**Hand-over: horizontal stator coil inserting machine**

I visited a maker of AC motors whose winders still work coils into stators by hand. They want a horizontal machine that draws a full set of prewound coils and the insulating wedges into all slots in one stroke. One operator loads and unloads it.

**Their stator (fixed)**
- Core 180 mm outside, 110 mm bore, 170 mm long, 36 slots with mouths of 3.2 mm; about 20 kg wound.
- Slot insulation stands out 6 mm at both ends, up to radius 79 mm. The wedges must cover core and insulation.
- Pulling in a full winding takes up to 9 kN. The enamel must not be scratched.
- For wedges they stock polyester film, 12 × 0.3 mm, on reels 210 mm across with a 20 mm bore.

**Use**
- At least 50 stators an hour, loading included.
- Coils are hung by hand, standing, with the hands 1.0 to 1.4 m up. The tool must stay open to the operator for this.
- A place at the tool to set down two stators, 40 kg together.
- Surfaces that touch wire wear. That tooling must come off from the front with hand tools.

**Site**
- Dry indoor hall; 400 V three-phase with neutral, 16 A; air at 6 bar, G1/4.
- It travels in a goods lift: at most 2.1 × 1.25 m, 2.1 m high and 1,100 kg. They rearrange their lines, so it must roll by hand.
- Electrical equipment to EN 60204-1; safety distances to ISO 13855.

**For us**
- 40 machines a year.
- We are special-machine builders. There is no budget for moulds or casting patterns, and one fitter with a crane assembles each machine.

---

## What the stroke has to do

The winding needs 9 kN, so I design for 10 kN at the wire. At 50 stators an hour each one gets 72 s, loading included. Each stator also needs 36 wedges.

Sizes along the tool are measured from the front plate's face. The core stands at 330 to 500 mm, and its insulation reaches from 324 to 506.

## Choices that shape the machine

| Question | Taken | Rejected, and why |
|---|---|---|
| What pulls the coils in | Servo and ball screw | Air: 12 kN at 6 bar needs 20,000 mm², a 160 mm piston, and it can't be kept in step with the wedges. Hydraulics: oil beside insulation |
| What holds the core | Two arms that swing in front of it | Gripping its outside: 9 kN / 0.15 friction = 60 kN on loose laminations |
| Where wedges come from | Cut and folded in the machine | By hand: 36 in 72 s is 2 s each, with coils to hang as well |
| What carries the thrust | Four bars between heavy plates | The bed: 10 kN × 0.535 m = 5.35 kN m. Beside its hand hole it is 386 × 20 mm, so 208 MPa |
| Where the cabinet goes | Beside the stand | Behind: 657 + 1,130 + 325 = 2,112 mm, over the lift's 2,100 |
| How hands are kept safe | Two buttons held through the stroke | A moving guard must cover tool and arms, then open again, on every cycle |

## Three slides inside each other

Wire, blades and wedges move along one axis, so their drives are nested. The 30 mm ram runs in a 50 mm hollow rod that carries the blades. The wedge magazine turns round both. Its slots have their floor at radius 57 mm, like the channels of the fixed wedge guides, so wedges go straight across.

- **Blades** move 90 mm. Their tips go from 428 to 518 mm, past the far insulation.
- **Stripper** moves 365 mm. Its rim stops at 538 mm, 38 mm beyond the core.
- **Push rods** move 565 mm and stop at 324 mm. A 185 mm wedge then lies from 324 to 509 mm.

**Ram drive.** The screw lies 120 mm above the ram. At 12 kN that tilts the carriage by 1.44 kN m. Two runners with bushes 116 mm apart take it, at 6.2 kN a bush. With friction near 0.08, four bushes cost 2 kN, which leaves 10 kN. The 40 × 10 screw needs 12,000 × 0.010 / (2π × 0.9) = 21.2 N m, or 14.1 N m through the 32:48 belt. A 3 kW motor at 2,000 rpm gives 14.3 N m.

**Wedge drive.** One jammed 5 × 5 mm rod could take the whole push. I estimate that it buckles near 920 N while it stands long, or 650 N if the blades go out first, so the controller limits the force to 500 N until the wedges reach the core.

**Wire contact.** The blades end in R2.5 domes, and their 0.33 mm lips cover the slot mouths' edges. The stripper's crown has R10, its rim R5 and its fins R1. All of this is polished.

## Holding 10 kN in front of the core

Each pad takes 5 kN on the yoke, outside the insulation. The force runs parallel to the arm's shaft, so the air cylinder only swings the arm. The pad sits 231 mm from the shaft: 5 kN × 0.231 m = 1,155 N m, or 94 MPa in the 50 mm shaft. Quenched and tempered 42CrMo4 yields at 650 MPa or more, so the shaft bears that easily, but stiffness is the weak point. I estimate that the pads give 1.7 mm, and with 0.5 mm play the core lifts 2.2 mm off the guide tips. The tips still reach 3.8 mm under the insulation.

## A wedge every 1.33 s

A camshaft at 45 rpm shears the film and folds it up into the magazine, which a stepper turns 10° each time. So 36 wedges take 48 s, while the operator loads. The far half of the die lifts off after two thumb screws, so a jam is cleared without resetting the knife.

## Materials and processes at 40 a year

No part needs a mould or pattern. Shapes come from plate, bar, tube, sheet and wire.

| Pieces | Material | Process and what it asks |
|---|---|---|
| Base, stand | S235 tube | Sawn and welded; the two bed pads are milled afterwards in one plane |
| Covers, cabinet, tray | DC01, 2 mm | Laser and bend; inside radius 2 mm |
| Bed, front, mid and rear plates | S235, 20 to 30 mm | Skimmed, stress-relieved, finished on the portal mill |
| Carriages | S355 | Cut, ground; all seats bored in one set-up |
| Guide bars, ram, hollow rod | C45 | Turned, ground, hard chromed |
| Clamp shafts, arms | 42CrMo4 | Turned, ground, hard chromed; milled |
| Blades, wedge guides | D2 | Drawn section, hardened, ground, polished; 1,440 of each a year justify the section |
| Die, punch, cutter | D2 | Cut soft, ground hard |
| Magazine | 31CrMoV9 | Turned, slotted, nitrided |
| Stripper | CuSn12 | Turned, fluted, polished |

Bought: servos, steppers, screws, belts, bearings, bushes, cylinders, valves, controls, castors and feet.

## Height, table and floor

The tool axis is at 1,215 mm. The table's arms have ribs for 440 mm. Beyond them, 500 N at the front edge gives 500 × 207 / (2 × 1,083 mm³) = 48 MPa; S235 yields at 235. Four castors rated 600 kg each carry the machine, and levelling feet take over for work.

## Building it with one fitter and a crane

1. Weld base and stand; fit castors and feet.
2. Build magazine and die set on the mid plate. Align the die bridge, screw it tight, then ream and dowel it.
3. Add the front plate. It hangs on the crane until the four bars are in.
4. Fit the clamps, slide on blade drive, wedge pusher and ram, and close with the rear plate.
5. Bolt on the bed, ream, dowel, and lift the unit onto the stand.
6. Mount the tool, then table, cabinet and covers. Wire, pipe, and test earthing and interlocks.

## Check against the brief

| Target | Verdict |
|---|---|
| 9 kN pull | Drive: met, 10 kN. Clamps: the 2.2 mm lift is to be tested on the first stators; if wire catches in the gap, the clamp shafts get thicker |
| Wedges cover core and insulation | To be tested: the wedges lie from 324 to 509 mm. The insulation begins at 324 with the core seated and ends at 508 with it lifted, so there is nothing to spare at the near end and about 1 mm at the far end. Before release the wedge gets longer, with die, punch, feed and rod stop, until both ends cover the tolerances |
| Enamel not scratched | To be tested |
| 50 an hour | To be tested: 48 s for wedges and about 6 s for the stroke fit in 72 s if loading takes no more than 66 s. Reel changes come off that and are to be timed: a coil of 190 mm holds at most 93 m, or 14 stators at 6.66 m each |
| Hands at 1.0 to 1.4 m, open tool | Met: 1.215 m, with about 375 mm clear between the open arms |
| 40 kg set down | Met: 500 N |
| Film reels, 210 mm with 20 mm bore | Met: 19.8 mm spindle, door opening 306 × 243 mm |
| Tooling off from the front | Met: stripper, one nut and three screws, then guides and blades come off together |
| 16 A, 6 bar, G1/4 | Met: 7 + 4 = 11 A on the busiest phase; cylinders sized at 6 bar |
| 2.1 × 1.25 × 2.1 m | Met: 1.875 × 1.12 × 1.86 m, with the button boxes where they are now |
| 1,100 kg | Met on estimate: 830 kg. A rough sum of the pieces comes nearer 925, so the first machine is weighed |
| Rolls by hand | Castor load met; pushing force to be tested |
| EN 60204-1 | To be tested at final assembly |
| ISO 13855 | Missed: the open clamp arms hang about 140 mm from the start buttons. Without shrouds the standard would add 250 mm, more than there is. So each start button stands under a sheet shroud, 53 mm wide inside and open only toward the operator, which lets in the fingers but not the hand. That leaves the arms 0.09 s to stop at 1.6 m/s, which is to be measured. Before release, the button boxes move away from the arms until the gap is at least 1.6 m/s times the measured stopping time. If they then stand outside the lift's 2.1 × 1.25 m, they must come off for the ride. The model doesn't have this move yet: its boxes still stand close to the arms. The lid and the door to the die have switches but no locks. Their distances aren't shown yet: they are worked out from the slides' and punch's stopping times, and guard locks are added if they fall short |
| 40 a year, no moulds or patterns | Met |

One trade-off remains. The magazine, the push rods' plates and the tool are cut for 36 slots, so another slot count needs new ones.

design.py (build123d, millimetres) builds the pieces and their assembly, and ends with product, the parts list, where each made piece names the folder of its shop programs. Its other words: bodies: what moves as one, the first standing still; joins: how the copies of a body hold; joints: a tree, each at 0 in the pose drawn; stops: copies that meet at the end of a range; loops: pins that close a linkage; couples: gears, screws, belts and cables; followers: pushed along until they touch; springs: their two ends; order: each copy with the way it comes from, and how far; show: about six seconds of the product at work; carries: the load of its use; yearly: how many are made in a year; spec: the ratings, loads, sizes and flows of such a product; drives: what moves each axis; tools: tool points with their payload; harnesses: wires and cables with their ends, holds and runs, cut to length; tolerances: datums, sizes and fits that matter, by piece. Part 1 of 8:

FILE: design.py
"""Horizontal stator coil inserting machine, tooled for a 36-slot stator of 110 bore.

x runs along the tool toward the operator, with the front face at x = 0. Pieces of the working unit are drawn with
their z along the tool axis; (v, w) are places across it and above it.
"""
from collections import Counter
from functools import cache
from math import acos, asin, atan2, cos, degrees, dist, hypot, pi, radians, sin, sqrt, tan

from build123d import *


def polar(r, angle):
    return r * cos(radians(angle)), r * sin(radians(angle))


def ring(d, count, start=0):
    return [polar(d / 2, start + 360 * k / count) for k in range(count)]


def grid(us, vs):
    return [(u, v) for u in us for v in vs]


def both(size):
    return -size, size


def about(centres, points):
    return [(cu + u, cv + v) for cu, cv in centres for u, v in points]


# ---- General
SHEET = 2  # every cover; inside bend radius 1 t
BEND = 2 * SHEET  # outside bend radius
SEAM = 2  # gap round doors and panels
PLAY = 0.05  # running and slip fits, taken off the shaft
PRESS, PIN_PRESS, RING_PRESS = 0.03, 0.02, 0.015  # interference of posts and roller bearings, of pins (all P7), and of ball bearings (N7)
PIN_FLOAT = 1  # where two dowels can't be reamed through both pieces, the second sits in a slot that points at the first
EDGE_BREAK = 0.5
CLEAR = {3: 3.4, 4: 4.5, 5: 5.5, 6: 6.6, 8: 9, 10: 11, 12: 13.5, 16: 17.5}
COUNTERBORE = {4: 8, 5: 9.5, 6: 11, 8: 14, 10: 17.5, 12: 20, 16: 26}
SINK = {d: d + 0.5 for d in COUNTERBORE}
COARSE = {3: 0.5, 4: 0.7, 5: 0.8, 6: 1, 8: 1.25, 10: 1.5, 12: 1.75, 16: 2}
RIVET_NUT = {4: (6, 10), 5: (7, 12), 6: (9, 15), 8: (11, 17)}  # hole and length
FINE = 1.5  # pitch of the M24 and M45 threads
G8, G8_PITCH, G4, G4_PITCH, PORT_DEPTH = 9.73, 0.907, 13.16, 1.337, 12.5  # ISO 228 G1/8 and G1/4
KEYS = {15: (5, 5, 3), 19: (6, 6, 3.5), 24: (8, 7, 4), 25: (8, 7, 4), 45: (14, 9, 5.5)}  # DIN 6885: width, height, depth in the shaft

# ---- Base and stand
BASE_L, BASE_W, BASE_Z, BASE_TOP = 1130, 985, 150, 250
TUBE, TUBE_WALL, TUBE_R, TUBE_VENT = 50, 4, 6, 4
BODY_W = 660  # stand, hood, front plate and table
AXIS_Y, AXIS_Z = BASE_W - BODY_W / 2, 1215  # the tool axis
BODY_Y = BASE_W - BODY_W
FLOOR_INSET = 10
LEG_H = 40
LUG_W, LUG_L, LUG_T, LUG_SHIFT = 75, 125, 12, 18
LUG_Z = BASE_Z - LEG_H - LUG_T
FOOT_OUT, FOOT_Z, FOOT_D, FOOT_H = 52, 35, 80, 145
CORNERS = grid((-TUBE / 2, TUBE / 2 - BASE_L), (TUBE / 2, BASE_W - TUBE / 2))
CASTORS = grid((-165, 165 - BASE_L), (56, BASE_W - 56))
CASTOR_TURNS = (-10, 75, 160, 160)
CASTOR_H, WHEEL_D, WHEEL_W, CASTOR_TRAIL = 140, 100, 50, 38
CASTOR_PAD, CASTOR_RELIEF = (145, 112, 10), 12
CASTOR_HOLES = grid(both(52.5), both(40))
STAND_TOP, PAD_T = 655, 15
STAND_V = (BODY_W - TUBE) / 2
POSTS = grid((-TUBE / 2, TUBE / 2 - BASE_L), (AXIS_Y - STAND_V, AXIS_Y + STAND_V))
BAY_L, BAY_W, BAY_H = BASE_L - 2 * TUBE, BODY_W - 2 * TUBE, STAND_TOP - TUBE - BASE_TOP
BAY_Z = BASE_TOP + BAY_H / 2
TAB, TAB_T = 30, 5
HATCH_W, HATCH_H, HATCH_D, HATCH_UP, HATCH_LAP = 350, 265, 27, 13, 22  # the reel door
HINGE_R, HINGE_LEAF, HINGE_T, HINGE_HOLE = 6, 20, 5, 13
HATCH_HINGE_L, HATCH_HINGES = 50, (HATCH_UP - 82, HATCH_UP + 82)
HATCH_PIVOT = -HATCH_W / 2 - HINGE_R
HANDLE_PITCH, HANDLE_H, HATCH_HANDLE = 94, 38, 142
MAGNET_AT = (HATCH_W / 2 - 12, HATCH_UP)

# ---- Bed, plates and hood
BED_Z, BED_T = STAND_TOP + PAD_T, 20
BED_TOP = BED_Z + BED_T
FRONT_T, FRONT_TOP = 30, 1455
INNER_W, INNER_X = BODY_W - 2 * SHEET, SHEET - BASE_L  # inside the covers
BED_SCREWS = grid((-100, -420, -740, -1090), both(STAND_V))
BED_EYES, HAND_HOLE_X, HAND_HOLE, HAND_HOLE_LAP = grid((-160, -960), both(260)), -630, (300, 270), 20
BED_COVER_SCREWS = grid(*[both((side + HAND_HOLE_LAP) / 2) for side in HAND_HOLE])
VENT, VENT_PITCH, FAR_VENTS = (100, 6), 16, (-915, 184)  # slots that a finger doesn't pass
PLATE_W, PLATE_TOP, PLATE_FOOT = 420, 185, BED_TOP - AXIS_Z
MID_X, MID_T, REAR_X, REAR_T = -265, 25, -1050, 30
MID_FACE, REAR_FACE = MID_X + MID_T, REAR_X + REAR_T
PLATE_FEET, PLATE_PINS, PLATE_PIN = (-170, -70, 70, 170), both(120), (10, 35)
FOOT_BLOCK, FOOT_BLOCK_FACE, FOOT_BLOCK_FEET = (200, 44, 35), grid(both(35), [720 - AXIS_Z]), both(75)
FOOT_PIN, FOOT_PIN_AT = (10, 45), [(0, FOOT_BLOCK_FACE[0][1])]
BAR_D, BAR_STUD, BAR_STUD_L, BAR_FLATS = 50, 20, 16, 46
BAR_SEAT, BAR_PILOT = 6, 4  # the bars' ground ends centre rear and front plate on the mid plate
RAM_BARS, WEDGE_BARS = [(150, 100), (-150, -100)], [(-150, 100), (150, -100)]
BARS = RAM_BARS + WEDGE_BARS
HOOD_TOP, LID_X = 1485, -572
RAIL_T, RAIL_H = 15, 50
RAIL_V, RAIL_Z = (INNER_W - RAIL_T) / 2, HOOD_TOP - SHEET - RAIL_H
COVER_XS, COVER_ZS = (-70, -400, -780, -1060), (BED_Z + BED_T / 2, RAIL_Z + 10)
COVER_LIP, COVER_LIP_SCREWS, WELD_NUT_PILOT = 25, grid([15 - BASE_L], (930, 1200)), 7
TOP_SCREW_XS = (-620, -1060)
LID_HINGE_L, LID_HINGES, LID_HANDLE_X, LID_OPEN = 60, both(198), -85, 80
JAM_X, JAM_Z, JAM_H, JAM_HINGES, JAM_HANDLE, JAM_OPEN = -340, 1110, 280, both(90), 215, 120  # the door to the die, in the far cover
CATCH, CATCH_EAR, CATCH_HOLES, CATCH_W = (46, 14, 13), 3, grid(both(17.5), [0]), -160
CATCH_V = (INNER_W - CATCH[1]) / 2
STAY_FOOT, STAY_HEAD = (80, -48), (330, -26)  # the gas springs' pins, as (x, z) from the lid's hinge
STAY_D, STAY_ROD_D, STAY_TUBE_L, STAY_EYE_T, STAY_SPACER, LID_LUG = 18, 8, 195, 10, 15, (30, 30, 12)
STAY_V = RAIL_V - RAIL_T / 2 - STAY_SPACER - STAY_EYE_T / 2
STAY_RAISED = polar(hypot(*STAY_HEAD), degrees(atan2(*STAY_HEAD[::-1])) + LID_OPEN)
STAY_L, STAY_OPEN_L = [dist(STAY_FOOT, head) for head in (STAY_HEAD, STAY_RAISED)]
STAY_RISE, STAY_OPEN_RISE = [degrees(atan2(z - STAY_FOOT[1], x - STAY_FOOT[0])) for x, z in (STAY_HEAD, STAY_RAISED)]

# ---- Control cabinet
CAB_L, CAB_W, CAB_H, CAB_RIM = 735, BODY_Y, 1200, 34
CAB_Y, CAB_TOP = CAB_W / 2, BASE_TOP + CAB_H
NEAR_BAY_L = BASE_L - TUBE - CAB_L  # the cabinet's back closes the rest of this side
DOOR_L, DOOR_H, DOOR_D = CAB_L - 2 * (CAB_RIM + SEAM), CAB_H - 2 * (CAB_RIM + SEAM), 18
DOOR_PIVOT, DOOR_HINGE_ZS, KNUCKLE_L, DOOR_PIN_D = (HINGE_R - CAB_RIM, -HINGE_R), (365, 1340), 27, 6
GASKET_T, GASKET_SQUEEZE, SEAL_RIM = 4, 2, 50
LOCK_X, LOCK_Z, LOCK_CAM, LOCK_DEPTH, LOCK_SCREWS = -660, 848, -25, 16, grid([0], (5, 35))
LAMP_Z, HMI_Z, ISOLATOR_Z, FAN_Z, OUTLET_Z = 1341, 1196, 981, 375, 1300
HMI, HMI_CUTOUT, HMI_SCREEN, HMI_DEPTH, HMI_CLIPS = (214, 158), (197, 141), (158, 92), 39, grid(both(70), both(63))
DEVICE_HOLE = 22.3  # IEC 60947-5-1
ISOLATOR_HOLES, FAN_HOLES, FAN_BORE, GRILLE = grid(both(18), both(18)), grid(both(52.5), both(52.5)), 116, 130
TOWER_X, TOWER_HOLES = -585, ring(56, 3, 90)
CROSS_RAIL_AT = (TUBE / 2 - CAB_L, (TUBE + CAB_W) / 2)  # under the cabinet's rear wall
CAB_SCREWS = [(-680, 36), (-370, 36), (-25, 60), (-25, 280), (CROSS_RAIL_AT[0], 290)]
CABLE_PORTS, CABLE_PORT_D = grid((-585, -160, -1030), [765]), 40  # (x, z): motor cables, signals and air into the hood
PIERCED = {8: 6, 3.5: -8}  # hose and valve lead, and their heights in the air port
MAINS_GLAND = (250, 330)  # (y, z) in the rear wall
PANEL_X, PANEL_Z, PANEL_Y, PANEL_T = (-680, -55), (305, 1395), 305, 4  # the mounting plate
PANEL_STUDS, BOSS_D, BOSS_PILOT = grid((-665, -70), (320, 1380)), 25, 14
DIN_X, DIN_L, DIN_ZS = -370, 460, (1265, 1060, 865)
DUCT_W, DUCT_H, DUCT_PITCH, DUCT_SLOT, DUCT_WALL, DUCT_LIP = 40, 80, 20, 12, 1.5, (0.6, 2)
DUCT_L, DUCT_ZS, RISER_XS = 480, (1370, 1160, 955, 690), (-632, -108)
RISER_L, RISER_Z = DUCT_ZS[0] - DUCT_ZS[-1] + DUCT_W, (DUCT_ZS[0] + DUCT_ZS[-1]) / 2
FIELD_DUCT_L, FIELD_DUCT = 360, (-370, 765)
TERMINALS = 19
RAIL_DEVICES = {  # width, height and depth; rail; places along it
    "Main breaker": ((53.4, 85, 68), 0, [-550]),
    "Branch breaker": ((17.8, 85, 68), 0, [-510, -490, -470]),
    "Contactor": ((45, 85, 97), 0, [-430, -370]),
    "Power supply": ((40, 125, 113), 0, [-310, -250]),
    "Earth block": ((62, 60, 55), 0, [-190]),
    "Neutral block": ((16, 60, 55), 1, [-570]),
    "Cam relay": ((22.5, 85, 90), 1, [-550]),
    "Run capacitor": ((35, 60, 62), 1, [-510]),
    "Control breaker": ((17.8, 85, 68), 1, [-470]),
    "Safety relay": ((22.5, 100, 115), 1, [-410, -370]),
    "IO module": ((70, 100, 70), 1, [-310]),
    "PLC": ((110, 100, 70), 1, [-210]),
    "Terminal": ((DUCT_PITCH - 0.1, 60, 62), 2, [-570 + DUCT_PITCH * k for k in range(TERMINALS)]),
    "End clamp": ((8, 45, 35), 2, [-196, -584]),
}
DRIVE_TOP, DRIVE_EAR = 580, 14
MOTOR_DRIVES = {"Ram amplifier": ((110, 260, 200), [-550]), "Wedge amplifier": ((60, 170, 170), [-430]), "Step driver": ((34, 118, 76), [-250, -190])}
EARTH_Z, EARTH_COLLAR = 1070, 5

# ---- Table
TABLE_X, TABLE_L, TABLE_Z, TABLE_RIM, MAT_T = 60, 597, 890, 20, 3
TABLE_END = TABLE_X + TABLE_L
ARM_BAR, ARM_HEAD_V = (65, 10), 213
ARM_BAR_V = BODY_W / 2 - SHEET - ARM_BAR[0] / 2
CROSS_BAR_X, CROSS_BAR_W = 615, 35  # under the tray's front
BRACKET_H, BRACKET_ZS, RIB_T, RIB_L, RIB_H = 90, (807, 842), 8, 440, 66
BOX_LS, BOX_BASE, BOX_TOP, BOX_H, BOX_V = (132, 178), 103, 64, 83, 280
BOX_TAB_V, BOX_WAY, BOX_WAY_AT = 310, (140, 60), (570, 262)  # the buttons are wired through a window in the arm
START_X, RESET_X, STOP_X = 609, 560, 518  # places of the buttons
START_SHROUD, START_SHROUD_X = (70, 57, 64), 614  # lets in the fingers, but not the hand
CARD, CARD_AT, CARD_SCREWS = (225, 148, 1.5), (262, 37), grid([260], (100, -26))

# ---- Stator and tooling
SLOTS, STATOR_D, STATOR_BORE, STATOR_L, SLOT_MOUTH = 36, 180, 110, 170, 3.2
CUFF_L, CUFF_R, LEAD_END_L = 6, 79, 30
SLOT_ANGLE = 360 / SLOTS
TEETH = [(k + 0.5) * SLOT_ANGLE for k in range(SLOTS)]
STATOR_AT, STATOR_TURN = (378, 690), -7
FLANGE_D, FLANGE_T, FLANGE_PILOT, FLANGE_PILOT_L, FLANGE_HOLES, FLANGE_SEAT = 260, 10, 174, 28, ring(236, 6, 30), 15
HOUSING_FLANGE, HOUSING_FLANGE_T, HOUSING_D, HOUSING_L, FLANGE_BORE = 208, 14, 156, 135, 131
HOUSING_GROOVE = (HOUSING_L - 14, HOUSING_L - 12)
TOOL_HOLES = ring(186, 3)
TOOL_PIN, TOOL_PIN_AT, TOOL_PIN_X = (8, 32), [polar(96, 60)], -14  # times flange and housing to the front plate
GUIDE_L, GUIDE_R, GUIDE_FOOT_R, GUIDE_FOOT_L = 330, 64, 70, 150
GUIDE_HEEL_R, GUIDE_HEEL_L, GUIDE_FIT = 73, 7, 0.01
CHANNEL_R, CHANNEL, QUENCH_R = 57, 5.2, 0.5  # floor and width of a wedge's way; inside corners of what is hardened
GUIDE_ENTRY, MAGAZINE_ENTRY = 1.9, 6  # lead-ins for wedges and push rods
GUIDE_TIP_R, GUIDE_TIP_L = CHANNEL_R - 0.3, CUFF_L + 1  # the tips pass under the cuffs and seat on the core's teeth
BLADE_X, BLADE_L, BLADE_GAP, BLADE_NOSE_R, BLADE_LIP_R, BLADE_LIP = 3, 425, 2.4, 49, 56, 0.33
BLADE_TIP_AT, BLADE_TIP_R, BLADE_TIP_TAPER = 50.5, 2.5, 15  # a domed cone leads wire and stator onto each blade
HOLDER_R, HOLDER_L, BLADE_RING_D, DOWEL_R, DOWEL_X, HOLDER_PIN_R = 52, 28, 109, 42, 20, 18.5
STRIPPER_X, STRIPPER_L, STRIPPER_NOSE, STRIPPER_R, RAM_SOCKET = 135, 38, 22, 56.5, 15
STRIPPER_CROWN, CROWN_ROUND, RIM_ROUND, FIN_ROUND = 25, 10, 5, 1  # all that touches the wire is rounded
PLUG_X, PLUG_END, PLUG_D, PLUG_WALL, PLUG_FLOOR, GRIP_D, GRIP_END, GRIP_STUD = 408, 523, 109, 3, 40, 30, 622, 24
PLUG_PLAY, FIN_X, FIN_L, FIN_RS = 0.03, 21, 18, (51, 56)  # the fin turns the stator's teeth onto the blades
PLUG_PULL = 200  # the operator draws the plug out once the stator is on the blades

# ---- Stator clamps
SHAFT_V, SHAFT_W, SHAFT_D, SHAFT_X, SHAFT_END, SHAFT_SEAT = 225, 172, 50, -80, 643, 45
SHAFTS = grid(both(SHAFT_V), [SHAFT_W])
SLEEVE_D, SLEEVE_L, SLEEVE_FLANGE, SLEEVE_FLANGE_T, SLEEVE_PILOT, SLEEVE_HOLES = 70, 300, 120, 12, 65, ring(95, 3, 60)
KEEPER_X, KEEPER, KEEPER_SEAT, KEEPER_SCREWS, TONGUE = 120, (80, 20, 10), 33, both(15), 8
CLAMP_HUB_T, CLAMP_T, CLAMP_W, CLAMP_TOP, CLAMP_L = 52, 38, 62, 45, 260
CLAMP_SPLAY, CLAMP_SLOPE, PINCH_W, PINCH_XS = 8, (-82, -48), 34, (14, 38)
CLAMP_PAD, CLAMP_PAD_SCREWS, PAD_LEAD, STACK_PLAY = (50, 34, 5), grid((-16, 2), [0]), (3, 1.5), 0.5
CLAMP_X = GUIDE_L + STATOR_L + STACK_PLAY + CLAMP_PAD[2]
LEVER_R, LEVER_X, LEVER_L, LEVER_T = 70, -68, 34, 12
CLAMP_STROKE, BLADE_STROKE = 45, 90
LEVER_RISE = round(degrees(asin(CLAMP_STROKE / 2 / LEVER_R)), 2)
PAD_R, PAD_TURN = CUFF_R + 1, -22  # shut, a pad lies on the yoke just outside the cuffs, and the arm stays outside the end turns
TOOL_ON_ARM = polar(hypot(SHAFT_V, SHAFT_W), CLAMP_SPLAY - 2 * LEVER_RISE - degrees(atan2(SHAFT_W, SHAFT_V)))
PAD_AT = about([TOOL_ON_ARM], [polar(-PAD_R - CLAMP_PAD[0] / 2, PAD_TURN)])[0]
CYLINDER_SQ, CYLINDER_WH, CYLINDER_HOLES, CYLINDER_WAY = 54, 30, grid(both(19), both(19)), 20  # bore 40
PROFILE_CYLINDER = dict(stroke=CLAMP_STROKE, length=105, cap=33, port=(G4, PORT_DEPTH, G4_PITCH), pivoted=True)  # ISO 15552
COMPACT_CYLINDER = dict(stroke=BLADE_STROKE, length=45, cap=15, port=(G8, 10, G8_PITCH), pivoted=False)  # ISO 21287; it comes out between the plates
CYLINDER_SPIGOT, EYE_L, EYE_W, FORK_L, PIN_D = 35, 25, 28, 54, 12
CYLINDER_X = LEVER_X + LEVER_T / 2
PIN_V, PIN_W = about([(SHAFT_V, SHAFT_W)], [polar(LEVER_R, LEVER_RISE)])[0]
CYLINDER_W = PIN_W - FORK_L - CLAMP_STROKE - CYLINDER_WH
PIVOT_W = CYLINDER_W - PROFILE_CYLINDER["length"] - CLAMP_STROKE - EYE_L

# ---- Inserting drives
RAM_STROKE, WEDGE_STROKE = 365, 565
RAM_PLATE_X, RAM_PLATE_T, WEDGE_PLATE_X, WEDGE_PLATE_T, CARRIAGE_EAR = -941, 34, -897, 19, 52
RAM_D, RAM_X = 30, RAM_PLATE_X + RAM_PLATE_T - 10
RUNNER_D, RUNNER_L, RUNNER_TAIL, RUNNER_FLANGE, RUNNER_FLANGE_T, RUNNER_HOLES = 70, 166, 67, 100, 12, ring(86, 4, 45)
BUSH, RAM_BUSH, WIPER = (50, 55, 40), (30, 34, 30), (50, 58, 5)  # ISO 3547 bushes and the wiper: bore, seat, length
BUFFER_T, BUFFER_BORE, OVERTRAVEL = 10, BAR_D - 1.2, 2
RAM_BUFFER = (RAM_D - 0.8, 2 * RAM_D, WEDGE_PLATE_X - RAM_PLATE_X - RAM_PLATE_T - 2 * OVERTRAVEL)
RAM_STOP_X = RAM_PLATE_X + RUNNER_L - RUNNER_TAIL + RAM_STROKE + OVERTRAVEL + BUFFER_T
ROD_PLATE_X, ROD_PLATE_D, ROD_PLATE_T, ROD_PLATE_HOLES = WEDGE_PLATE_X + WEDGE_PLATE_T, 144, 12, ring(80, 4, 45)
ROD_H, ROD_T, ROD_HEEL, ROD_L, ROD_LEAD, ROD_WAY = 5, 5, (3, 4), 637, (0.6, 2), 8
ROD_R, HEEL_PLAY = CHANNEL_R + CHANNEL / 2, 0.2
ROD_CHAMFER, ROD_CHAMFER_L = 0.5, 340  # clears the channel's corners, as far as a rod enters the guides
ROD_CORNER_R = (ROD_H - ROD_CHAMFER) / sqrt(2)
BLADE_CYLINDERS, BLADE_PLATE_T = grid(both(125), [0]), 16
BLADE_PLATE_X = MID_FACE - CYLINDER_WH - BLADE_STROKE - BLADE_PLATE_T
HOLLOW_D, HOLLOW_SEAT, HOLLOW_X, HOLLOW_END = 50, 45, BLADE_PLATE_X - 12, BLADE_X + HOLDER_L + 12
HOLLOW_PIN_XS = (DOWEL_X, BLADE_PLATE_X + BLADE_PLATE_T / 2)  # they key blade holder and blade plate to the rod
MOTOR_PLATE_T, MOTOR_PLATE_RIM, TAKE_UP = 12, 5, 4
JACK, JACK_HOLES, JACK_SCREW_L = (16, 46, 12), grid([0], both(14)), 25
# screw, nut, bearings, belt and motor of each axis
RAM_AXIS = dict(at=(0, 120), d=40, lead=10, journal=30, end=25, nut=(63, 93, 93, 14, 70), nut_screw=8, grease=0,
                nut_holes=[polar(39, a + half) for half in (0, 180) for a in (-45, -15, 15, 45)],
                support=(75, 32, 93, 30), support_holes=ring(95, 4, 45), support_screw=10, bearing=(30, 62, 16), lock_nut=(30, 45, 12),
                pitch=8, teeth=(48, 32, 140), centres=399.48, slant=-103, belt_w=30, belt_x=-1098, tooth=(0.69, 3.2, 2.2),
                motor=(130, 208, 110, 6, 24, 65), motor_holes=ring(145, 4, 45), motor_screw=8, plate_holes=grid(both(86), both(50)))
WEDGE_AXIS = dict(at=(62, -110), d=25, lead=10, journal=20, end=15, nut=(40, 85, 62, 12, 48), nut_screw=6, grease=22.5,
                  nut_holes=[polar(25.5, a + half) for half in (0, 180) for a in (-45, 0, 45)],
                  support=(57, 30, 68, 22), support_holes=ring(70, 4, 45), support_screw=6, bearing=(20, 47, 14), lock_nut=(20, 32, 10),
                  pitch=5, teeth=(56, 28, 110), centres=168.53, slant=-70, belt_w=15, belt_x=-1084, tooth=(0.57, 2, 1.7),
                  motor=(80, 140, 70, 3, 19, 40), motor_holes=ring(90, 4, 45), motor_screw=6, plate_holes=grid(both(58), both(26)))
PULLEY_HUB, PULLEY_RIM = 10, 1.5

# ---- Wedge magazine and wedge maker
MAGAZINE_X, MAGAZINE_L, MAGAZINE_D, MAGAZINE_NOSE = MID_FACE + 1, 238, 124, 127
MAGAZINE_BEARING, MAGAZINE_BEARING_XS = (80, 100, 10), (MID_FACE + 3, -20)
SHROUD_D, SHROUD_L, SHROUD_GAP, SHROUD_FLANGE, SHROUD_FLANGE_T, SHROUD_MOUTH = 135, 140, 0.3, 176, 8, -60
SHROUD_HOLES, SHROUD_OPENING = ring(160, 4)[:3], 41  # the opening leaves a land of 1.2 on each lip
QUILL_L, QUILL_HOLES, QUILL_PILOT, QUILL_PILOT_L = 239, ring(68, 4, 45), 85, 4
ROD_GUIDE_D, ROD_GUIDE_T, ROD_GUIDE_PILOT, ROD_GUIDE_HOLES = 160, 12, 132, ring(146, 4, 45)
ROD_GUIDE_PIN, UNIT_PIN = [polar(73, 70)], (6, 24)  # dowels of rod guide and die bridge
UNIT_PIN_DEPTH = UNIT_PIN[1] / 2 + 2
MODULE, GEAR_TEETH, PINION_TEETH, GEAR_X, GEAR_T, PINION_HUB = 1.5, 108, 30, -42, 10, 7
GEAR_BORE, GEAR_LEAD, BACKLASH = MAGAZINE_D + 2 * SHROUD_GAP, (1.5, 3), 0.1  # shroud and gear roof the slots at the height of the guides' channels
DETENT_X, DETENT_D, DETENT_ZS, DETENT_BALL = -18, 12, (-2, 20), 8
DETENT_W = sum(sqrt(d ** 2 - CHANNEL ** 2) / 2 for d in (MAGAZINE_NOSE, DETENT_BALL))  # the ball sits on the edges of the top slot
PINION_W = MODULE * (GEAR_TEETH + PINION_TEETH) / 2
STEPPER_SQ, STEPPER_SEAT, STEPPER_HOLES, WEB_T = 56.4, 38.2, grid(both(23.57), both(23.57)), 6  # NEMA 23
STEPPER_L, GEARED_STEPPER_L = 56, 104
INDEX_X, INDEX_SCREWS = -56, grid(both(20), [165])
HOME_SCREWS, HOME_V, HOME_T = [(-168, 42), (-168, 12), (-168, -14), (-178, -37), (-143, -37)], -71, 8
HOME_MARK = (18, 10, 7.5)  # a pocket wider than the sensor's face, with its floor at three times the sensor's range
COUNTER_SCREWS, COUNTER_V = grid((-72, -45), [-240]), -86.5
COUNTER_ANGLE = (60, 120, 6)
WEDGE_X, WEDGE_L, STRIP_W, STRIP_T, TRACK_W, TRACK_H = -231, 185, 12, 0.3, 12.4, 0.5  # a folded wedge is 5 wide and 4.3 high
DIE_W, DIE_H, BRIDGE_TOP, BRIDGE_W, BRIDGE_T = 50, 21.5, -84, 120, 20
CHUTE_WAY, CHUTE_MOUTH, STRIP_WINDOW, FUNNEL = 5, 13, 6, (7, 20, 3.5)  # each mouth on the strip's way is wider than the exit before it
KNIFE_ROOM, KNIFE_FUNNEL = (6, 4, 16), (10, 16, 2.5)  # beyond the knife, roof and floor lead the cut end back into the track at 14 degrees
DIE_SCREWS, BRIDGE_SCREWS = grid((-215, -135, -55), [-15]), grid(both(45), [BRIDGE_TOP - BRIDGE_T / 2])
BRIDGE_REAR_SCREWS = grid((-45, 22), [BRIDGE_TOP - BRIDGE_T / 2])
BRIDGE_PINS = grid((-32, 35), [BRIDGE_TOP - BRIDGE_T / 2])
DIE_PINS, DIE_PIN = grid(both(40), [-15]), (6, 32)
GATE_FOOT, GATE_ROUND, GATE_GAP, GATE_V, GATE_PIN, THUMB_SCREW = 8, 3, 0.2, 44, (6, 22), (6, 16, 24, 5)
GATE_SCREWS, GATE_PINS = grid(both(60), [GATE_V]), grid(both(78), [GATE_V])
PUNCH_X, PUNCH_T, PUNCH_TOP, PUNCH_LIFT, PUNCH_R, PUNCH_FLARE = -135, 4.4, -85, 27.5, 1, 36
PUNCH_RIB, PUNCH_SCREWS = (90, 12, 22), grid([12], both(30))
DIE_POSTS, POST_D, POST_L = [(40, 36), (-40, -36)], 16, 125
SLIDE, SLIDE_TOP, SLIDE_BUSH_D = (130, 110, 25), -175, 22
ROLLER_D, ROLLER_T, ROLLER_W, CAM_R, CAM_T, CAM_HUB, CAMSHAFT_D = 26, 12, -215, 45, 12, 14, 25
FOLLOWER_STUD, FOLLOWER_SHANK, FOLLOWER_PITCH, FOLLOWER_SEAT = (10, 23), 11, 1, 24  # KR 26: a plain shank in a reamed hole, then M10 x 1
CAM_W, CAM_HUB_D, CAM_FILLET = ROLLER_W - ROLLER_D / 2 - CAM_R, 45, 1
CUTTER_T, CUTTER_W, CUTTER_EDGE, CUTTER_LIFT, CUTTER_LEAD, CUTTER_SPRING_V = 13, 16, 4, 3, 75, 20
CUTTER_GUIDE, CUTTER_GUIDE_W, CUTTER_GUIDE_SCREWS, SPRING_SEAT = (80, 35, 20), -167.5, grid(both(32), [0]), 10.5
CUTTER_L, CUTTER_LAP, CUTTER_RELIEF, CUTTER_SCREWS = 58, 32, 30, grid([0], (9, 24))
CUTTER_SEAT = (BRIDGE_TOP - 0.7 - CUTTER_L - ROLLER_W, CUTTER_T - CUTTER_EDGE + 0.02)  # above the roller, and off the mid plate
CUTTER_YOKE, SPRING_SINK, CUTTER_SPRING_L = 20, 7, 30
CUTTER_CAM_X = MID_FACE + FOLLOWER_SEAT + 1
CAM_BEARING, CAMSHAFT_X, CAMSHAFT_WAY = (20, 42, 12), -290, 34
WAVE_WASHER, CAM_FLOAT, WAVE_PRESS = (35, 41.6, 0.5), 2, 0.2  # both outer rings slide in H7 seats; a wave washer behind the front one takes up the tolerances
CHAIN_PITCH, SPROCKET_TEETH, CHAIN_LINKS, CHAIN_X = 9.525, 16, 48, -285  # ISO 606 06B
CHAIN_SPAN = (CHAIN_LINKS - SPROCKET_TEETH) / 2 * CHAIN_PITCH
SPROCKET_R = CHAIN_PITCH / 2 / sin(pi / SPROCKET_TEETH)
CAM_MOTOR_W, CAM_MOTOR_HOLES = CAM_W - CHAIN_SPAN, ring(104, 4, 45)
CAM_MOTOR_SINK, CAM_MOTOR_WAY, CAM_MOTOR_OUT = 12, 94, -96  # for changing, the motor slides aside and leaves through a window
CHAIN_W, CHAIN_PLATE = CAM_W - CHAIN_SPAN / 2, 8.2
CHAIN_TAKE_UP = 6  # the motor slides down in slots, and takes up 2.6 % of the chain's length
CAM_SLOT_W = CAM_MOTOR_W - CHAIN_TAKE_UP / 2
CHAIN_GUARD = (96, 232, 29)
CHAIN_GUARD_SCREWS = [(13 * side, CHAIN_W + 40 * side) for side in both(1)]
STRIP_X, STRIP_BEND, STRIP_LEVEL = -302, 30, BRIDGE_TOP - 0.25
FEED_W, FEED_D, PINCH_D, FEED_L, FEED_V = -190, 40, 24, 18, -16
FEED_X, PINCH_X = STRIP_X - (FEED_D + STRIP_T) / 2, STRIP_X + (PINCH_D - STRIP_T) / 2
PINCH_PIVOT, PINCH_SPRING_UP, PINCH_THUMB, PINCH_PIN_D, PINCH_PIN_L = -24, 22, 50, 8, 35  # places above the pinch roller; the lever's pivot
PINCH_LEVER_R, PINCH_LEVER_VS, PINCH_SPRING_V, PINCH_SINKS = 7, (10, 24.9), 17.5, (3, 11)  # the spring is sunk into lever and mid plate
PINCH_GAP = MID_X - PINCH_X - PINCH_LEVER_R
PINCH_SPRING_L, PINCH_LIFT = PINCH_GAP + sum(PINCH_SINKS), round(degrees(asin(PINCH_GAP / (PINCH_THUMB - PINCH_PIVOT))), 2)
FEED_SCREWS, CHUTE_SCREWS = grid((-92, -80), [FEED_W]), grid([-18], (-110, -145))
STRIP_TUBE, STRIP_TUBE_WALL, STRIP_TUBE_R, STRIP_TUBE_ZS = (10, 20), 1.5, 2.5, (BED_Z - 25, AXIS_Z + FEED_W - 33)
STRIP_TUBE_SCREW = [(STRIP_X, (STRIP_TUBE[1] + TAB) / 2)]
EYE_POST, EYE_POST_X, STRIP_EYE_Z = (12, 40, 90), STRIP_X - 20, BED_TOP + 75  # the sensor that sees the strip's end
EYE_POST_SCREWS = grid([EYE_POST_X], both(12))
REEL_Z, COIL_D, REEL_D, REEL_W, REEL_ARM, SPINDLE_D = 440, 190, 210, 20, (50, 16), 20
REEL_X, REEL_ARM_V, SPINDLE_STUDS = STRIP_X + (COIL_D + STRIP_T) / 2, -30, (15, 16)
BRAKE_NUT_Z = REEL_W / 2 + 23  # the nut seats on a shoulder, so the brake presses with 46 N after every reel change
PUNCH_SPRING, CUTTER_SPRING, PINCH_SPRING, BRAKE_SPRING = (1.6, 10, 95), (1.2, 10, 36), (1.2, 11, 43), (2, 4, 36)  # wire, active coils, free length

# ---- Air and sensors
AIR_PLATE, AIR_X, AIR_Z = (135, 200, 5), -1168, 622
AIR_SCREWS, REGULATOR_HOLES, DUMP_HOLES = grid([TUBE / 2 - BASE_L], (555, 635)), grid([16], both(30)), grid([-2], (66, 86))
SHUT_OFF_L, SHUT_OFF_FLATS, SHUT_OFF_STEM, SHUT_OFF_PLUG, SHUT_OFF_WAY, SHUT_OFF_H, PADLOCK_EYE = 44, 22, 22, 14, 6, 15, (6.5, 18)  # behind the regulator
MANIFOLD_X, MANIFOLD, MANIFOLD_HOLES, OUTLET_XS = -400, (90, 84, 30), grid([0], both(36)), (21, 7, -7, -21)  # on the bed
VALVES, VALVE_HOLES, VALVE_END, VALVE_H = [(14, -15), (-14, 15)], [(-18, -9), (18, 9)], -76, 18
SPOOL_D, AIR_WAY, GALLERY, PORT_PITCH, SPOOL_XS = 8, 4, 5, 7, (-56, 26)  # ways inside the valves
VALVE_STROKE, VALVE_LAP, EXHAUST_Z = PORT_PITCH / 2, 0.5, 9
DUMP_SPOOL, DUMP_SPOOL_ZS, DUMP_WAIST, DUMP_STROKE = (-20, 74), (7, 50), (13, 25.5), 5
HOSE_WAY, HOSE_V, HOSE_Z, CAM_CABLE_V = 40, 170, 780, -110  # ways through the mid plate
FITTING_L, THROTTLE_H, THROTTLE_REACH = 18, 13, 26
LID_SWITCH, LID_SWITCH_AT, LID_SWITCH_HOLES = (36, 26, 13), (-60, FRONT_TOP - 15 - AXIS_Z), grid(both(11), [0])
MAGNET_LUG, MAGNET_OFF = (40, 20, 8), 30  # each guard's magnet is screwed to a welded lug, 4 from its switch
SWITCH_SPACER, JAM_SWITCH_AT = BEND + MAGNET_LUG[2], ((INNER_W - LID_SWITCH[1]) / 2 - MAGNET_OFF, -220)
CYLINDER_SWITCH, SENSOR_TAIL, TIE_H = (20, 8, 7), 34, 6
SENSOR_RAIL, SENSOR_HOLE = (30, 6), 8.5

ALONG_X, ALONG_Y = Plane.YZ, Plane.ZX  # places on them are (y, z) and (z, x)
ORIGIN = [(0, 0)]
AHEAD, BEHIND, NEAR, FAR, UP, DOWN = [1, 0, 0], [-1, 0, 0], [0, -1, 0], [0, 1, 0], [0, 0, 1], [0, 0, -1]
CUT = Mode.SUBTRACT


# ======== Features
def block(xs, ys, zs, mode=Mode.ADD):
    with Locations((min(xs), min(ys), min(zs))):
        Box(*(abs(b - a) for a, b in (xs, ys, zs)), align=Align.MIN, mode=mode)


def disc(d, z0, z1, at=ORIGIN, on=Plane.XY, mode=Mode.ADD):
    with Locations(*[on.location * Pos(u, v, (z0 + z1) / 2) for u, v in at]):
        Cylinder(d / 2, abs(z1 - z0), mode=mode)


def bore(d, z0, z1, at=ORIGIN, on=Plane.XY):
    disc(d, z0, z1, at, on, CUT)


def counterbore(d, face, back, at=ORIGIN, on=Plane.XY):
    bore(CLEAR[d], face, back, at, on)
    bore(COUNTERBORE[d], face, face + (SINK[d] if back > face else -SINK[d]), at, on)


def countersink(d, face, back, at):
    """ISO 10642 seats in an upper face."""
    for u, v in at:
        turned((0, back), (CLEAR[d], back), (CLEAR[d], face - (2.24 * d - CLEAR[d]) / 2), (2.24 * d, face), (0, face), on=Plane((u, v, 0)), mode=CUT)


def prism(sketch, z0, z1, on=Plane.XY, mode=Mode.ADD):
    extrude(on.offset(z0) * sketch, amount=z1 - z0, dir=on.z_dir, mode=mode)


def outline(*points):
    with BuildSketch() as sketch:
        with BuildLine():
            Polyline(*points, close=True)
        make_face()
    return sketch.sketch


def turned(*profile, on=Plane.XY, mode=Mode.ADD):
    """Revolves a profile of (diameter, z)."""
    revolve(on.location * (Plane.XZ * outline(*[(d / 2, z) for d, z in profile])), Axis(on.origin, on.z_dir), mode=mode)


def rounded(w, h, r, at=ORIGIN, angle=0):
    with BuildSketch() as sketch:
        with Locations(*at):
            RectangleRounded(w, h, r, rotation=angle)
    return sketch.sketch


def slots(travel, d, at=ORIGIN, angle=0):
    with BuildSketch() as sketch:
        with Locations(*at):
            SlotCenterToCenter(travel, d, rotation=angle)
    return sketch.sketch


def hexagon(flats):
    with BuildSketch() as sketch:
        RegularPolygon(flats / 2, 6, major_radius=False)
    return sketch.sketch


def spokes(r0, r1, width, count=SLOTS, start=0):
    with BuildSketch() as sketch:
        with PolarLocations((r0 + r1) / 2, count, start):
            Rectangle(r1 - r0, width)
    return sketch.sketch


def wrapped(*circles):
    """Arcs and tangents round circles (u, v, r), which are given anticlockwise."""
    pairs = list(zip(circles, circles[1:] + circles[:1]))
    normals = [degrees(atan2(b[1] - a[1], b[0] - a[0]) - acos((a[2] - b[2]) / sqrt((b[0] - a[0]) ** 2 + (b[1] - a[1]) ** 2))) for a, b in pairs]

    def rim(circle, angle):
        return about([circle[:2]], [polar(circle[2], angle)])[0]

    with BuildSketch() as sketch:
        with BuildLine():
            for k, (a, b) in enumerate(pairs):
                start, end = normals[k - 1], normals[k]
                ThreePointArc(rim(a, start), rim(a, start + (end - start) % 360 / 2), rim(a, end))
                Line(rim(a, end), rim(b, end))
        make_face()
    return sketch.sketch


def folded(*corners, t=SHEET):
    """Section of a bent sheet through its outside corners, anticlockwise, with an inside radius of 1 t."""
    outer = [Vector(*c) for c in corners]
    normals = [(b - a).normalized().rotate(Axis.Z, 90) for a, b in zip(outer, outer[1:])]
    inner = [p + (m + n) * (t / (1 + m.dot(n))) for p, m, n in zip(outer, normals[:1] + normals, normals + normals[-1:])]
    with BuildSketch() as sketch:
        with BuildLine():
            for side, r in ((outer, 2 * t), (inner, t)):
                at = side[0]
                for corner, within, m, n in zip(outer[1:], inner[1:], normals, normals[1:]):
                    start, middle, end = [2 * within - corner - way * r for way in (m, (m + n).normalized(), n)]
                    Line(at, start)
                    ThreePointArc(start, middle, end)
                    at = end
                Line(at, side[-1])
            Line(outer[0], inner[0])
            Line(outer[-1], inner[-1])
        make_face()
    return sketch.sketch


def flange(start, end, height):
    """A flange bent up along an outer edge of a sheet that lies on z = 0, left of the edge's direction."""
    along = Vector(*end) - Vector(*start)
    edge = Plane((*start, 0), along.rotate(Axis.Z, 90), along)
    prism(folded((0, height), (0, 0), (2 * BEND, 0)), BEND, along.length - BEND, edge)
    prism(outline((0, BEND + 1), (SHEET, BEND + 1), (SHEET, height), (0, height)), SHEET + 0.2, along.length - SHEET - 0.2, edge)  # closes the corners


def pan(length, width, height, open_end=False):
    """A sheet with its edges bent up; an open end at +x has no flange."""
    x, y = length / 2, width / 2
    reach = x + BEND if open_end else x
    block((BEND - x, reach - BEND), both(y - BEND), (0, SHEET))
    corners = [(reach, y), (-x, y), (-x, -y), (reach, -y)] + ([] if open_end else [(x, y)])
    for start, end in zip(corners, corners[1:]):
        flange(start, end, height)
    if open_end:
        block((x, reach), both(y), (0, height), CUT)


def vents(centre, rows):
    """Two columns of slots in a sheet."""
    with BuildSketch() as sketch:
        with Locations(centre):
            with GridLocations(VENT[0] + 30, VENT_PITCH, 2, rows):
                SlotCenterToCenter(*VENT)
    prism(sketch.sketch, 0, SHEET, mode=CUT)


def box_tube(height, length, mitred=False):
    """Hollow section along x, standing on z = 0; the mitres shorten its +y side."""
    middle = [(0, height / 2)]
    prism(rounded(TUBE, height, TUBE_R, middle), -length / 2, length / 2, ALONG_X)
    prism(rounded(TUBE - 2 * TUBE_WALL, height - 2 * TUBE_WALL, TUBE_R - TUBE_WALL, middle), -length / 2, length / 2, ALONG_X, CUT)
    for side in both(1) if mitred else ():
        prism(outline((side * (length / 2 + 1), -TUBE / 2 - 1), (side * (length / 2 + 1), TUBE / 2 + 1), (side * (length / 2 - TUBE - 1), TUBE / 2 + 1)), 0, height, mode=CUT)


def keyseat(d, z, length):
    """DIN 6885 seat on the +y side of a shaft, about z."""
    width, _, depth = KEYS[d]
    prism(slots(length - width, width, [(z, 0)]), d / 2 - depth, d / 2 + 1, ALONG_Y, CUT)


def key(d, z, length):
    width, height, depth = KEYS[d]
    prism(slots(length - width, width, [(z, 0)]), d / 2 - depth, d / 2 - depth + height, ALONG_Y)


def keyed_bore(d, z0, z1):
    width, height, depth = KEYS[d]
    bore(d, z0, z1)
    block(both(width / 2), (0, d / 2 + height - depth + 0.3), (z0, z1), CUT)


def bushed_bore(bush, z0, z1):
    """Clear of the shaft, with a bush's seat at each end."""
    d, seat, length = bush
    bore(d + 2, z0, z1)
    bore(seat, z0, z0 + length)
    bore(seat, z1 - length, z1)


def groove(d, root, z0, z1):
    turned((root, z0), (d + 1, z0), (d + 1, z1), (root, z1), mode=CUT)


def stud(d, shoulder, tip, pitch=None):
    """A male thread, with its chamfer and a DIN 76 relief at the shoulder."""
    pitch = pitch or COARSE[d]
    root, step = d - round(1.5 * pitch, 1), pitch if tip > shoulder else -pitch
    turned((0, shoulder), (root, shoulder), (root, shoulder + 2 * step), (d, shoulder + 2 * step), (d, tip - step), (d - 2 * pitch, tip), (0, tip))


def spur_gear(teeth):
    pitch_r = MODULE * teeth / 2
    base_r, root_r, tip_r = pitch_r * cos(radians(20)), pitch_r - 1.25 * MODULE, pitch_r + MODULE

    def half(r):
        angle = acos(min(base_r / r, 1))
        return degrees((pi * MODULE / 2 - BACKLASH) / (2 * pitch_r) + tan(radians(20)) - radians(20) - tan(angle) + angle)

    with BuildLine() as tooth:
        for side in both(1):
            ThreePointArc(*[polar(r, side * half(r)) for r in (max(root_r, base_r), pitch_r, tip_r)])
            if base_r > root_r:
                Line(*[polar(r, side * half(r)) for r in (root_r, base_r)])
        ThreePointArc(*[polar(tip_r, side * half(tip_r)) for side in (-1, 0, 1)])
        Line(polar(root_r, half(root_r)), polar(root_r, 360 / teeth - half(root_r)))
    with BuildSketch() as sketch:
        make_face([Rot(0, 0, 360 * k / teeth) * edge for k in range(teeth) for edge in tooth.edges()])
    return sketch.sketch


# ======== Base and stand: one weldment
@cache
def make_base_side_rail():
    with BuildPart() as rail:
        box_tube(BASE_TOP - BASE_Z, BASE_L, mitred=True)
        bore(CASTOR_RELIEF, 0, TUBE, [(x + BASE_L / 2, y - TUBE / 2) for x, y in about(CASTORS, CASTOR_HOLES) if y < TUBE])  # for the castor screws' tips
    return rail.part


def make_base_cabinet_rail():
    with BuildPart() as rail:
        add(make_base_side_rail())
        bore(RIVET_NUT[8][0], TUBE, BASE_TOP - BASE_Z, [(x + BASE_L / 2, y - TUBE / 2) for x, y in CAB_SCREWS[:2]])
    return rail.part


def make_base_front_rail():
    with BuildPart() as rail:
        box_tube(BASE_TOP - BASE_Z, BASE_W, mitred=True)
        bore(RIVET_NUT[8][0], TUBE, BASE_TOP - BASE_Z, [(y - BASE_W / 2, -x - TUBE / 2) for x, y in CAB_SCREWS[2:4]])
    return rail.part


def make_base_rear_rail():
    with BuildPart() as rail:
        box_tube(BASE_TOP - BASE_Z, BASE_W, mitred=True)
    return rail.part


def make_base_middle_rail():
    with BuildPart() as rail:
        box_tube(BASE_TOP - BASE_Z, BAY_L)
    return rail.part


def make_base_cross_rail():
    with BuildPart() as rail:
        box_tube(BASE_TOP - BASE_Z, CAB_W - TUBE)
        bore(RIVET_NUT[8][0], TUBE, BASE_TOP - BASE_Z, [(y - CROSS_RAIL_AT[1], 0) for _, y in CAB_SCREWS[4:]])
    return rail.part


def make_base_floor():
    with BuildPart() as floor:
        block(both(BASE_L / 2 - FLOOR_INSET), both(BASE_W / 2 - FLOOR_INSET), (0, SHEET))
        prism(rounded(2 * TUBE + 16, 2 * TUBE + 16, 5, grid(both(BASE_L / 2), both(BASE_W / 2))), 0, SHEET, mode=CUT)  # round the legs
        prism(rounded(*[side + 20 for side in CASTOR_PAD[:2]], 5, about(CASTORS, [(BASE_L / 2, -BASE_W / 2)])), 0, SHEET, mode=CUT)  # and the castor pads' seams
    return floor.part


@cache
def square_tube(length, vented=TUBE):
    with BuildPart() as tube:
        box_tube(TUBE, length)
        bore(TUBE_VENT, TUBE / 2, vented)  # lets the air out as the tube is welded shut
    return tube.part


def make_leg():
    return square_tube(LEG_H)


def make_stand_post():
    return square_tube(STAND_TOP - BASE_TOP)


def make_stand_side_rail():
    return square_tube(BAY_L, vented=0)


def make_stand_cross_rail():
    return square_tube(BAY_W, vented=0)


def make_air_post():
    with BuildPart() as post:
        add(make_stand_post())
        bore(RIVET_NUT[6][0], -TUBE / 2, 0, [(TUBE / 2, z - (STAND_TOP + BASE_TOP) / 2) for _, z in AIR_SCREWS], ALONG_Y)
    return post.part


@cache
def make_foot_lug():
    with BuildPart() as lug:
        prism(rounded(LUG_W, LUG_L, 3, [(0, -LUG_SHIFT)]), 0, LUG_T)
        bore(16, 0, LUG_T, [(0, -FOOT_OUT)])
    return lug.part


@cache
def make_castor_pad():
    with BuildPart() as pad:
        prism(rounded(*CASTOR_PAD[:2], 5), 0, CASTOR_PAD[2])
        bore(10, 0, CASTOR_PAD[2], CASTOR_HOLES)
    return pad.part


@cache
def make_bed_pad():
    with BuildPart() as pad:
        block((-BASE_L, 0), both(TUBE / 2), (0, PAD_T))
        bore(10, 0, PAD_T, [(x, 0) for x, v in BED_SCREWS if v > 0])
    return pad.part


@cache
def make_panel_tab():
    with BuildPart() as tab:
        block(both(TAB / 2), both(TAB / 2), (0, TAB_T))
        bore(5, 0, TAB_T)
    return tab.part


def bay_tabs(width):
    return grid(both((width - TAB) / 2), both((BAY_H - TAB) / 2))


def bay_panel(width):
    prism(rounded(width - 2 * SEAM, BAY_H - 2 * SEAM, 2), -SHEET, 0)
    bore(CLEAR[5], -SHEET, 0, bay_tabs(width))


def hinge_holes(length):
    return grid([HINGE_HOLE], both(length / 2 - 10))


def make_stand_near_panel():
    with BuildPart() as panel:
        bay_panel(NEAR_BAY_L)
    return panel.part


def make_stand_far_panel():
    with BuildPart() as panel:
        bay_panel(BAY_L)
    return panel.part


def make_stand_rear_panel():
    with BuildPart() as panel:
        bay_panel(BAY_W)
    return panel.part


def make_stand_front_panel():
    with BuildPart() as panel:
        bay_panel(BAY_W)
        prism(rounded(HATCH_W - 2 * HATCH_LAP, HATCH_H - HATCH_LAP, 8, [(0, HATCH_UP)]), -SHEET, 0, mode=CUT)
        bore(RIVET_NUT[4][0], -SHEET, 0, [(HATCH_PIVOT - u, up + v) for up in HATCH_HINGES for u, v in hinge_holes(HATCH_HINGE_L)])
        bore(CLEAR[4], -SHEET, 0, [MAGNET_AT])
    return panel.part

def make_reel_door():
    with BuildPart() as door:
        pan(HATCH_W, HATCH_H, HATCH_D)
        bore(CLEAR[6], 0, SHEET, grid([HATCH_HANDLE], both(HANDLE_PITCH / 2)))
        bore(RIVET_NUT[4][0], -HATCH_W / 2, SHEET - HATCH_W / 2, [(up - HATCH_UP + v, HATCH_D - HINGE_R - u) for up in HATCH_HINGES for u, v in hinge_holes(HATCH_HINGE_L)], ALONG_X)
    return door.part


# ======== Hood
@cache
def make_top_rail():
    with BuildPart() as rail:
        screw_z = COVER_ZS[1] - RAIL_Z
        prism(rounded(RAIL_T, RAIL_H, SHEET, [(0, RAIL_H / 2)]), INNER_X, -FRONT_T, ALONG_X)
        block((INNER_X, INNER_X + BEND), both(RAIL_T), (RAIL_H - BEND, RAIL_H), CUT)  # clears the top cover's bend
        block((-FRONT_T - BEND, -FRONT_T), both(RAIL_T), (FRONT_TOP - RAIL_Z, RAIL_H), CUT)  # and the lid's flange
        bore(5, -RAIL_T, RAIL_T, grid([screw_z], COVER_XS), ALONG_Y)
        bore(5, RAIL_H - 14, RAIL_H, grid(TOP_SCREW_XS, [0]))
        bore(5, INNER_X, INNER_X + 14, [(0, screw_z)], ALONG_X)
        bore(6, -FRONT_T - 16, -FRONT_T, [(0, screw_z)], ALONG_X)
        bore(6, -RAIL_T, RAIL_T, [(HOOD_TOP + HINGE_R + STAY_FOOT[1] - RAIL_Z, LID_X + STAY_FOOT[0])], ALONG_Y)
    return rail.part


NEAR_COVER_SCREWS, FAR_COVER_SCREWS = [grid(xs, COVER_ZS) + COVER_LIP_SCREWS for xs in (COVER_XS[2:], COVER_XS)]
REAR_COVER_SCREWS = grid(both(RAIL_V), COVER_ZS)


def side_cover(end, holes):
    block((INNER_X, end), (0, FRONT_TOP - BED_Z), (0, SHEET))
    bore(CLEAR[5], 0, SHEET, [(x, z - BED_Z) for x, z in holes])


def make_near_cover():
    with BuildPart() as cover:
        side_cover(-CAB_L, NEAR_COVER_SCREWS)
        bore(CABLE_PORT_D, 0, SHEET, about(CABLE_PORTS[2:], [(0, -BED_Z)]))
    return cover.part


def make_far_cover():
    with BuildPart() as cover:
        side_cover(-FRONT_T, FAR_COVER_SCREWS)
        vents(FAR_VENTS, 9)  # air for the servo motors
        block((JAM_X - SEAM / 2, 0), [JAM_Z - BED_Z + half for half in both(JAM_H / 2 + SEAM)], (0, SHEET), CUT)
        bore(RIVET_NUT[4][0], 0, SHEET, [(JAM_X - u, JAM_Z - BED_Z + v) for u, v in jam_hinge_holes()])
    return cover.part


def jam_hinge_holes():
    return about(grid([0], JAM_HINGES), hinge_holes(LID_HINGE_L))


def make_jam_door():
    """Its origin is on the outer face, under the hinges' pins."""
    with BuildPart() as door:
        block((SEAM / 2, -FRONT_T - SEAM - JAM_X), both(JAM_H / 2), (-SHEET, 0))
        fillet(door.edges().filter_by(Axis.Z), SHEET)
        bore(RIVET_NUT[4][0], -SHEET, 0, jam_hinge_holes())
        bore(CLEAR[6], -SHEET, 0, grid([JAM_HANDLE], both(HANDLE_PITCH / 2)))
    return door.part


def make_rear_cover():
    with BuildPart() as cover:
        edge, low, high = INNER_W / 2, BED_T + 4, RAIL_Z - BED_Z - 4
        block(both(BODY_W / 2), (0, FRONT_TOP - BED_Z), (0, SHEET))
        for side in both(1):
            block((side * (edge - BEND - 1), side * BODY_W), (low - SHEET, high + SHEET), (0, SHEET), CUT)  # bend reliefs
        prism(folded((COVER_LIP, edge), (0, edge), (0, -edge), (COVER_LIP, -edge)), low, high, ALONG_Y)
        bore(CLEAR[5], 0, SHEET, [(v, z - BED_Z) for v, z in REAR_COVER_SCREWS])
        bore(WELD_NUT_PILOT, -edge, edge, [(z - BED_Z, x + BASE_L) for x, z in COVER_LIP_SCREWS], ALONG_X)
    return cover.part


TOP_COVER_L, LID_L = BASE_L + LID_X - SEAM / 2, -LID_X - FRONT_T - SEAM / 2


def lid_hinge_holes(length):
    return [((length + SEAM) / 2 - u, at + v) for at in LID_HINGES for u, v in hinge_holes(LID_HINGE_L)]


def make_top_cover():
    with BuildPart() as cover:
        pan(TOP_COVER_L, BODY_W + 1, HOOD_TOP - FRONT_TOP, open_end=True)
        bore(CLEAR[5], 0, SHEET, grid([x + BASE_L - TOP_COVER_L / 2 for x in TOP_SCREW_XS], both(RAIL_V)))
        bore(RIVET_NUT[4][0], 0, SHEET, lid_hinge_holes(TOP_COVER_L))
    return cover.part


def make_lid():
    with BuildPart() as lid:
        pan(LID_L, BODY_W + 1, HOOD_TOP - FRONT_TOP - 1, open_end=True)
        bore(CLEAR[6], 0, SHEET, grid([-LID_HANDLE_X - FRONT_T - LID_L / 2], both(HANDLE_PITCH / 2)))
        bore(RIVET_NUT[4][0], 0, SHEET, lid_hinge_holes(LID_L))
    return lid.part


def make_lid_lug():
    """Its origin is on the gas spring's pin."""
    with BuildPart() as lug:
        (width, height, t), top = LID_LUG, -STAY_HEAD[1] - HINGE_R - SHEET
        block(both(width / 2), both(t / 2), (top - height, top))
        bore(6, -t, t, on=ALONG_Y)
    return lug.part


@cache
def make_magnet_lug():
    """Its edge at +y is welded to the guard."""
    with BuildPart() as lug:
        (width, height, t), top = MAGNET_LUG, LID_SWITCH[1] / 2
        block(both(width / 2), (top - height, top), (-t, 0))
        bore(4, -t, 0, LID_SWITCH_HOLES)
    return lug.part


def make_air_plate():
    with BuildPart() as plate:
        length, height, t = AIR_PLATE
        prism(rounded(length, height, 5, [(18, 18)]), 0, t)
        bore(CLEAR[6], 0, t, [(x - AIR_X, z - AIR_Z) for x, z in AIR_SCREWS])
        bore(5, 0, t, REGULATOR_HOLES)
        bore(4, 0, t, DUMP_HOLES)
    return plate.part
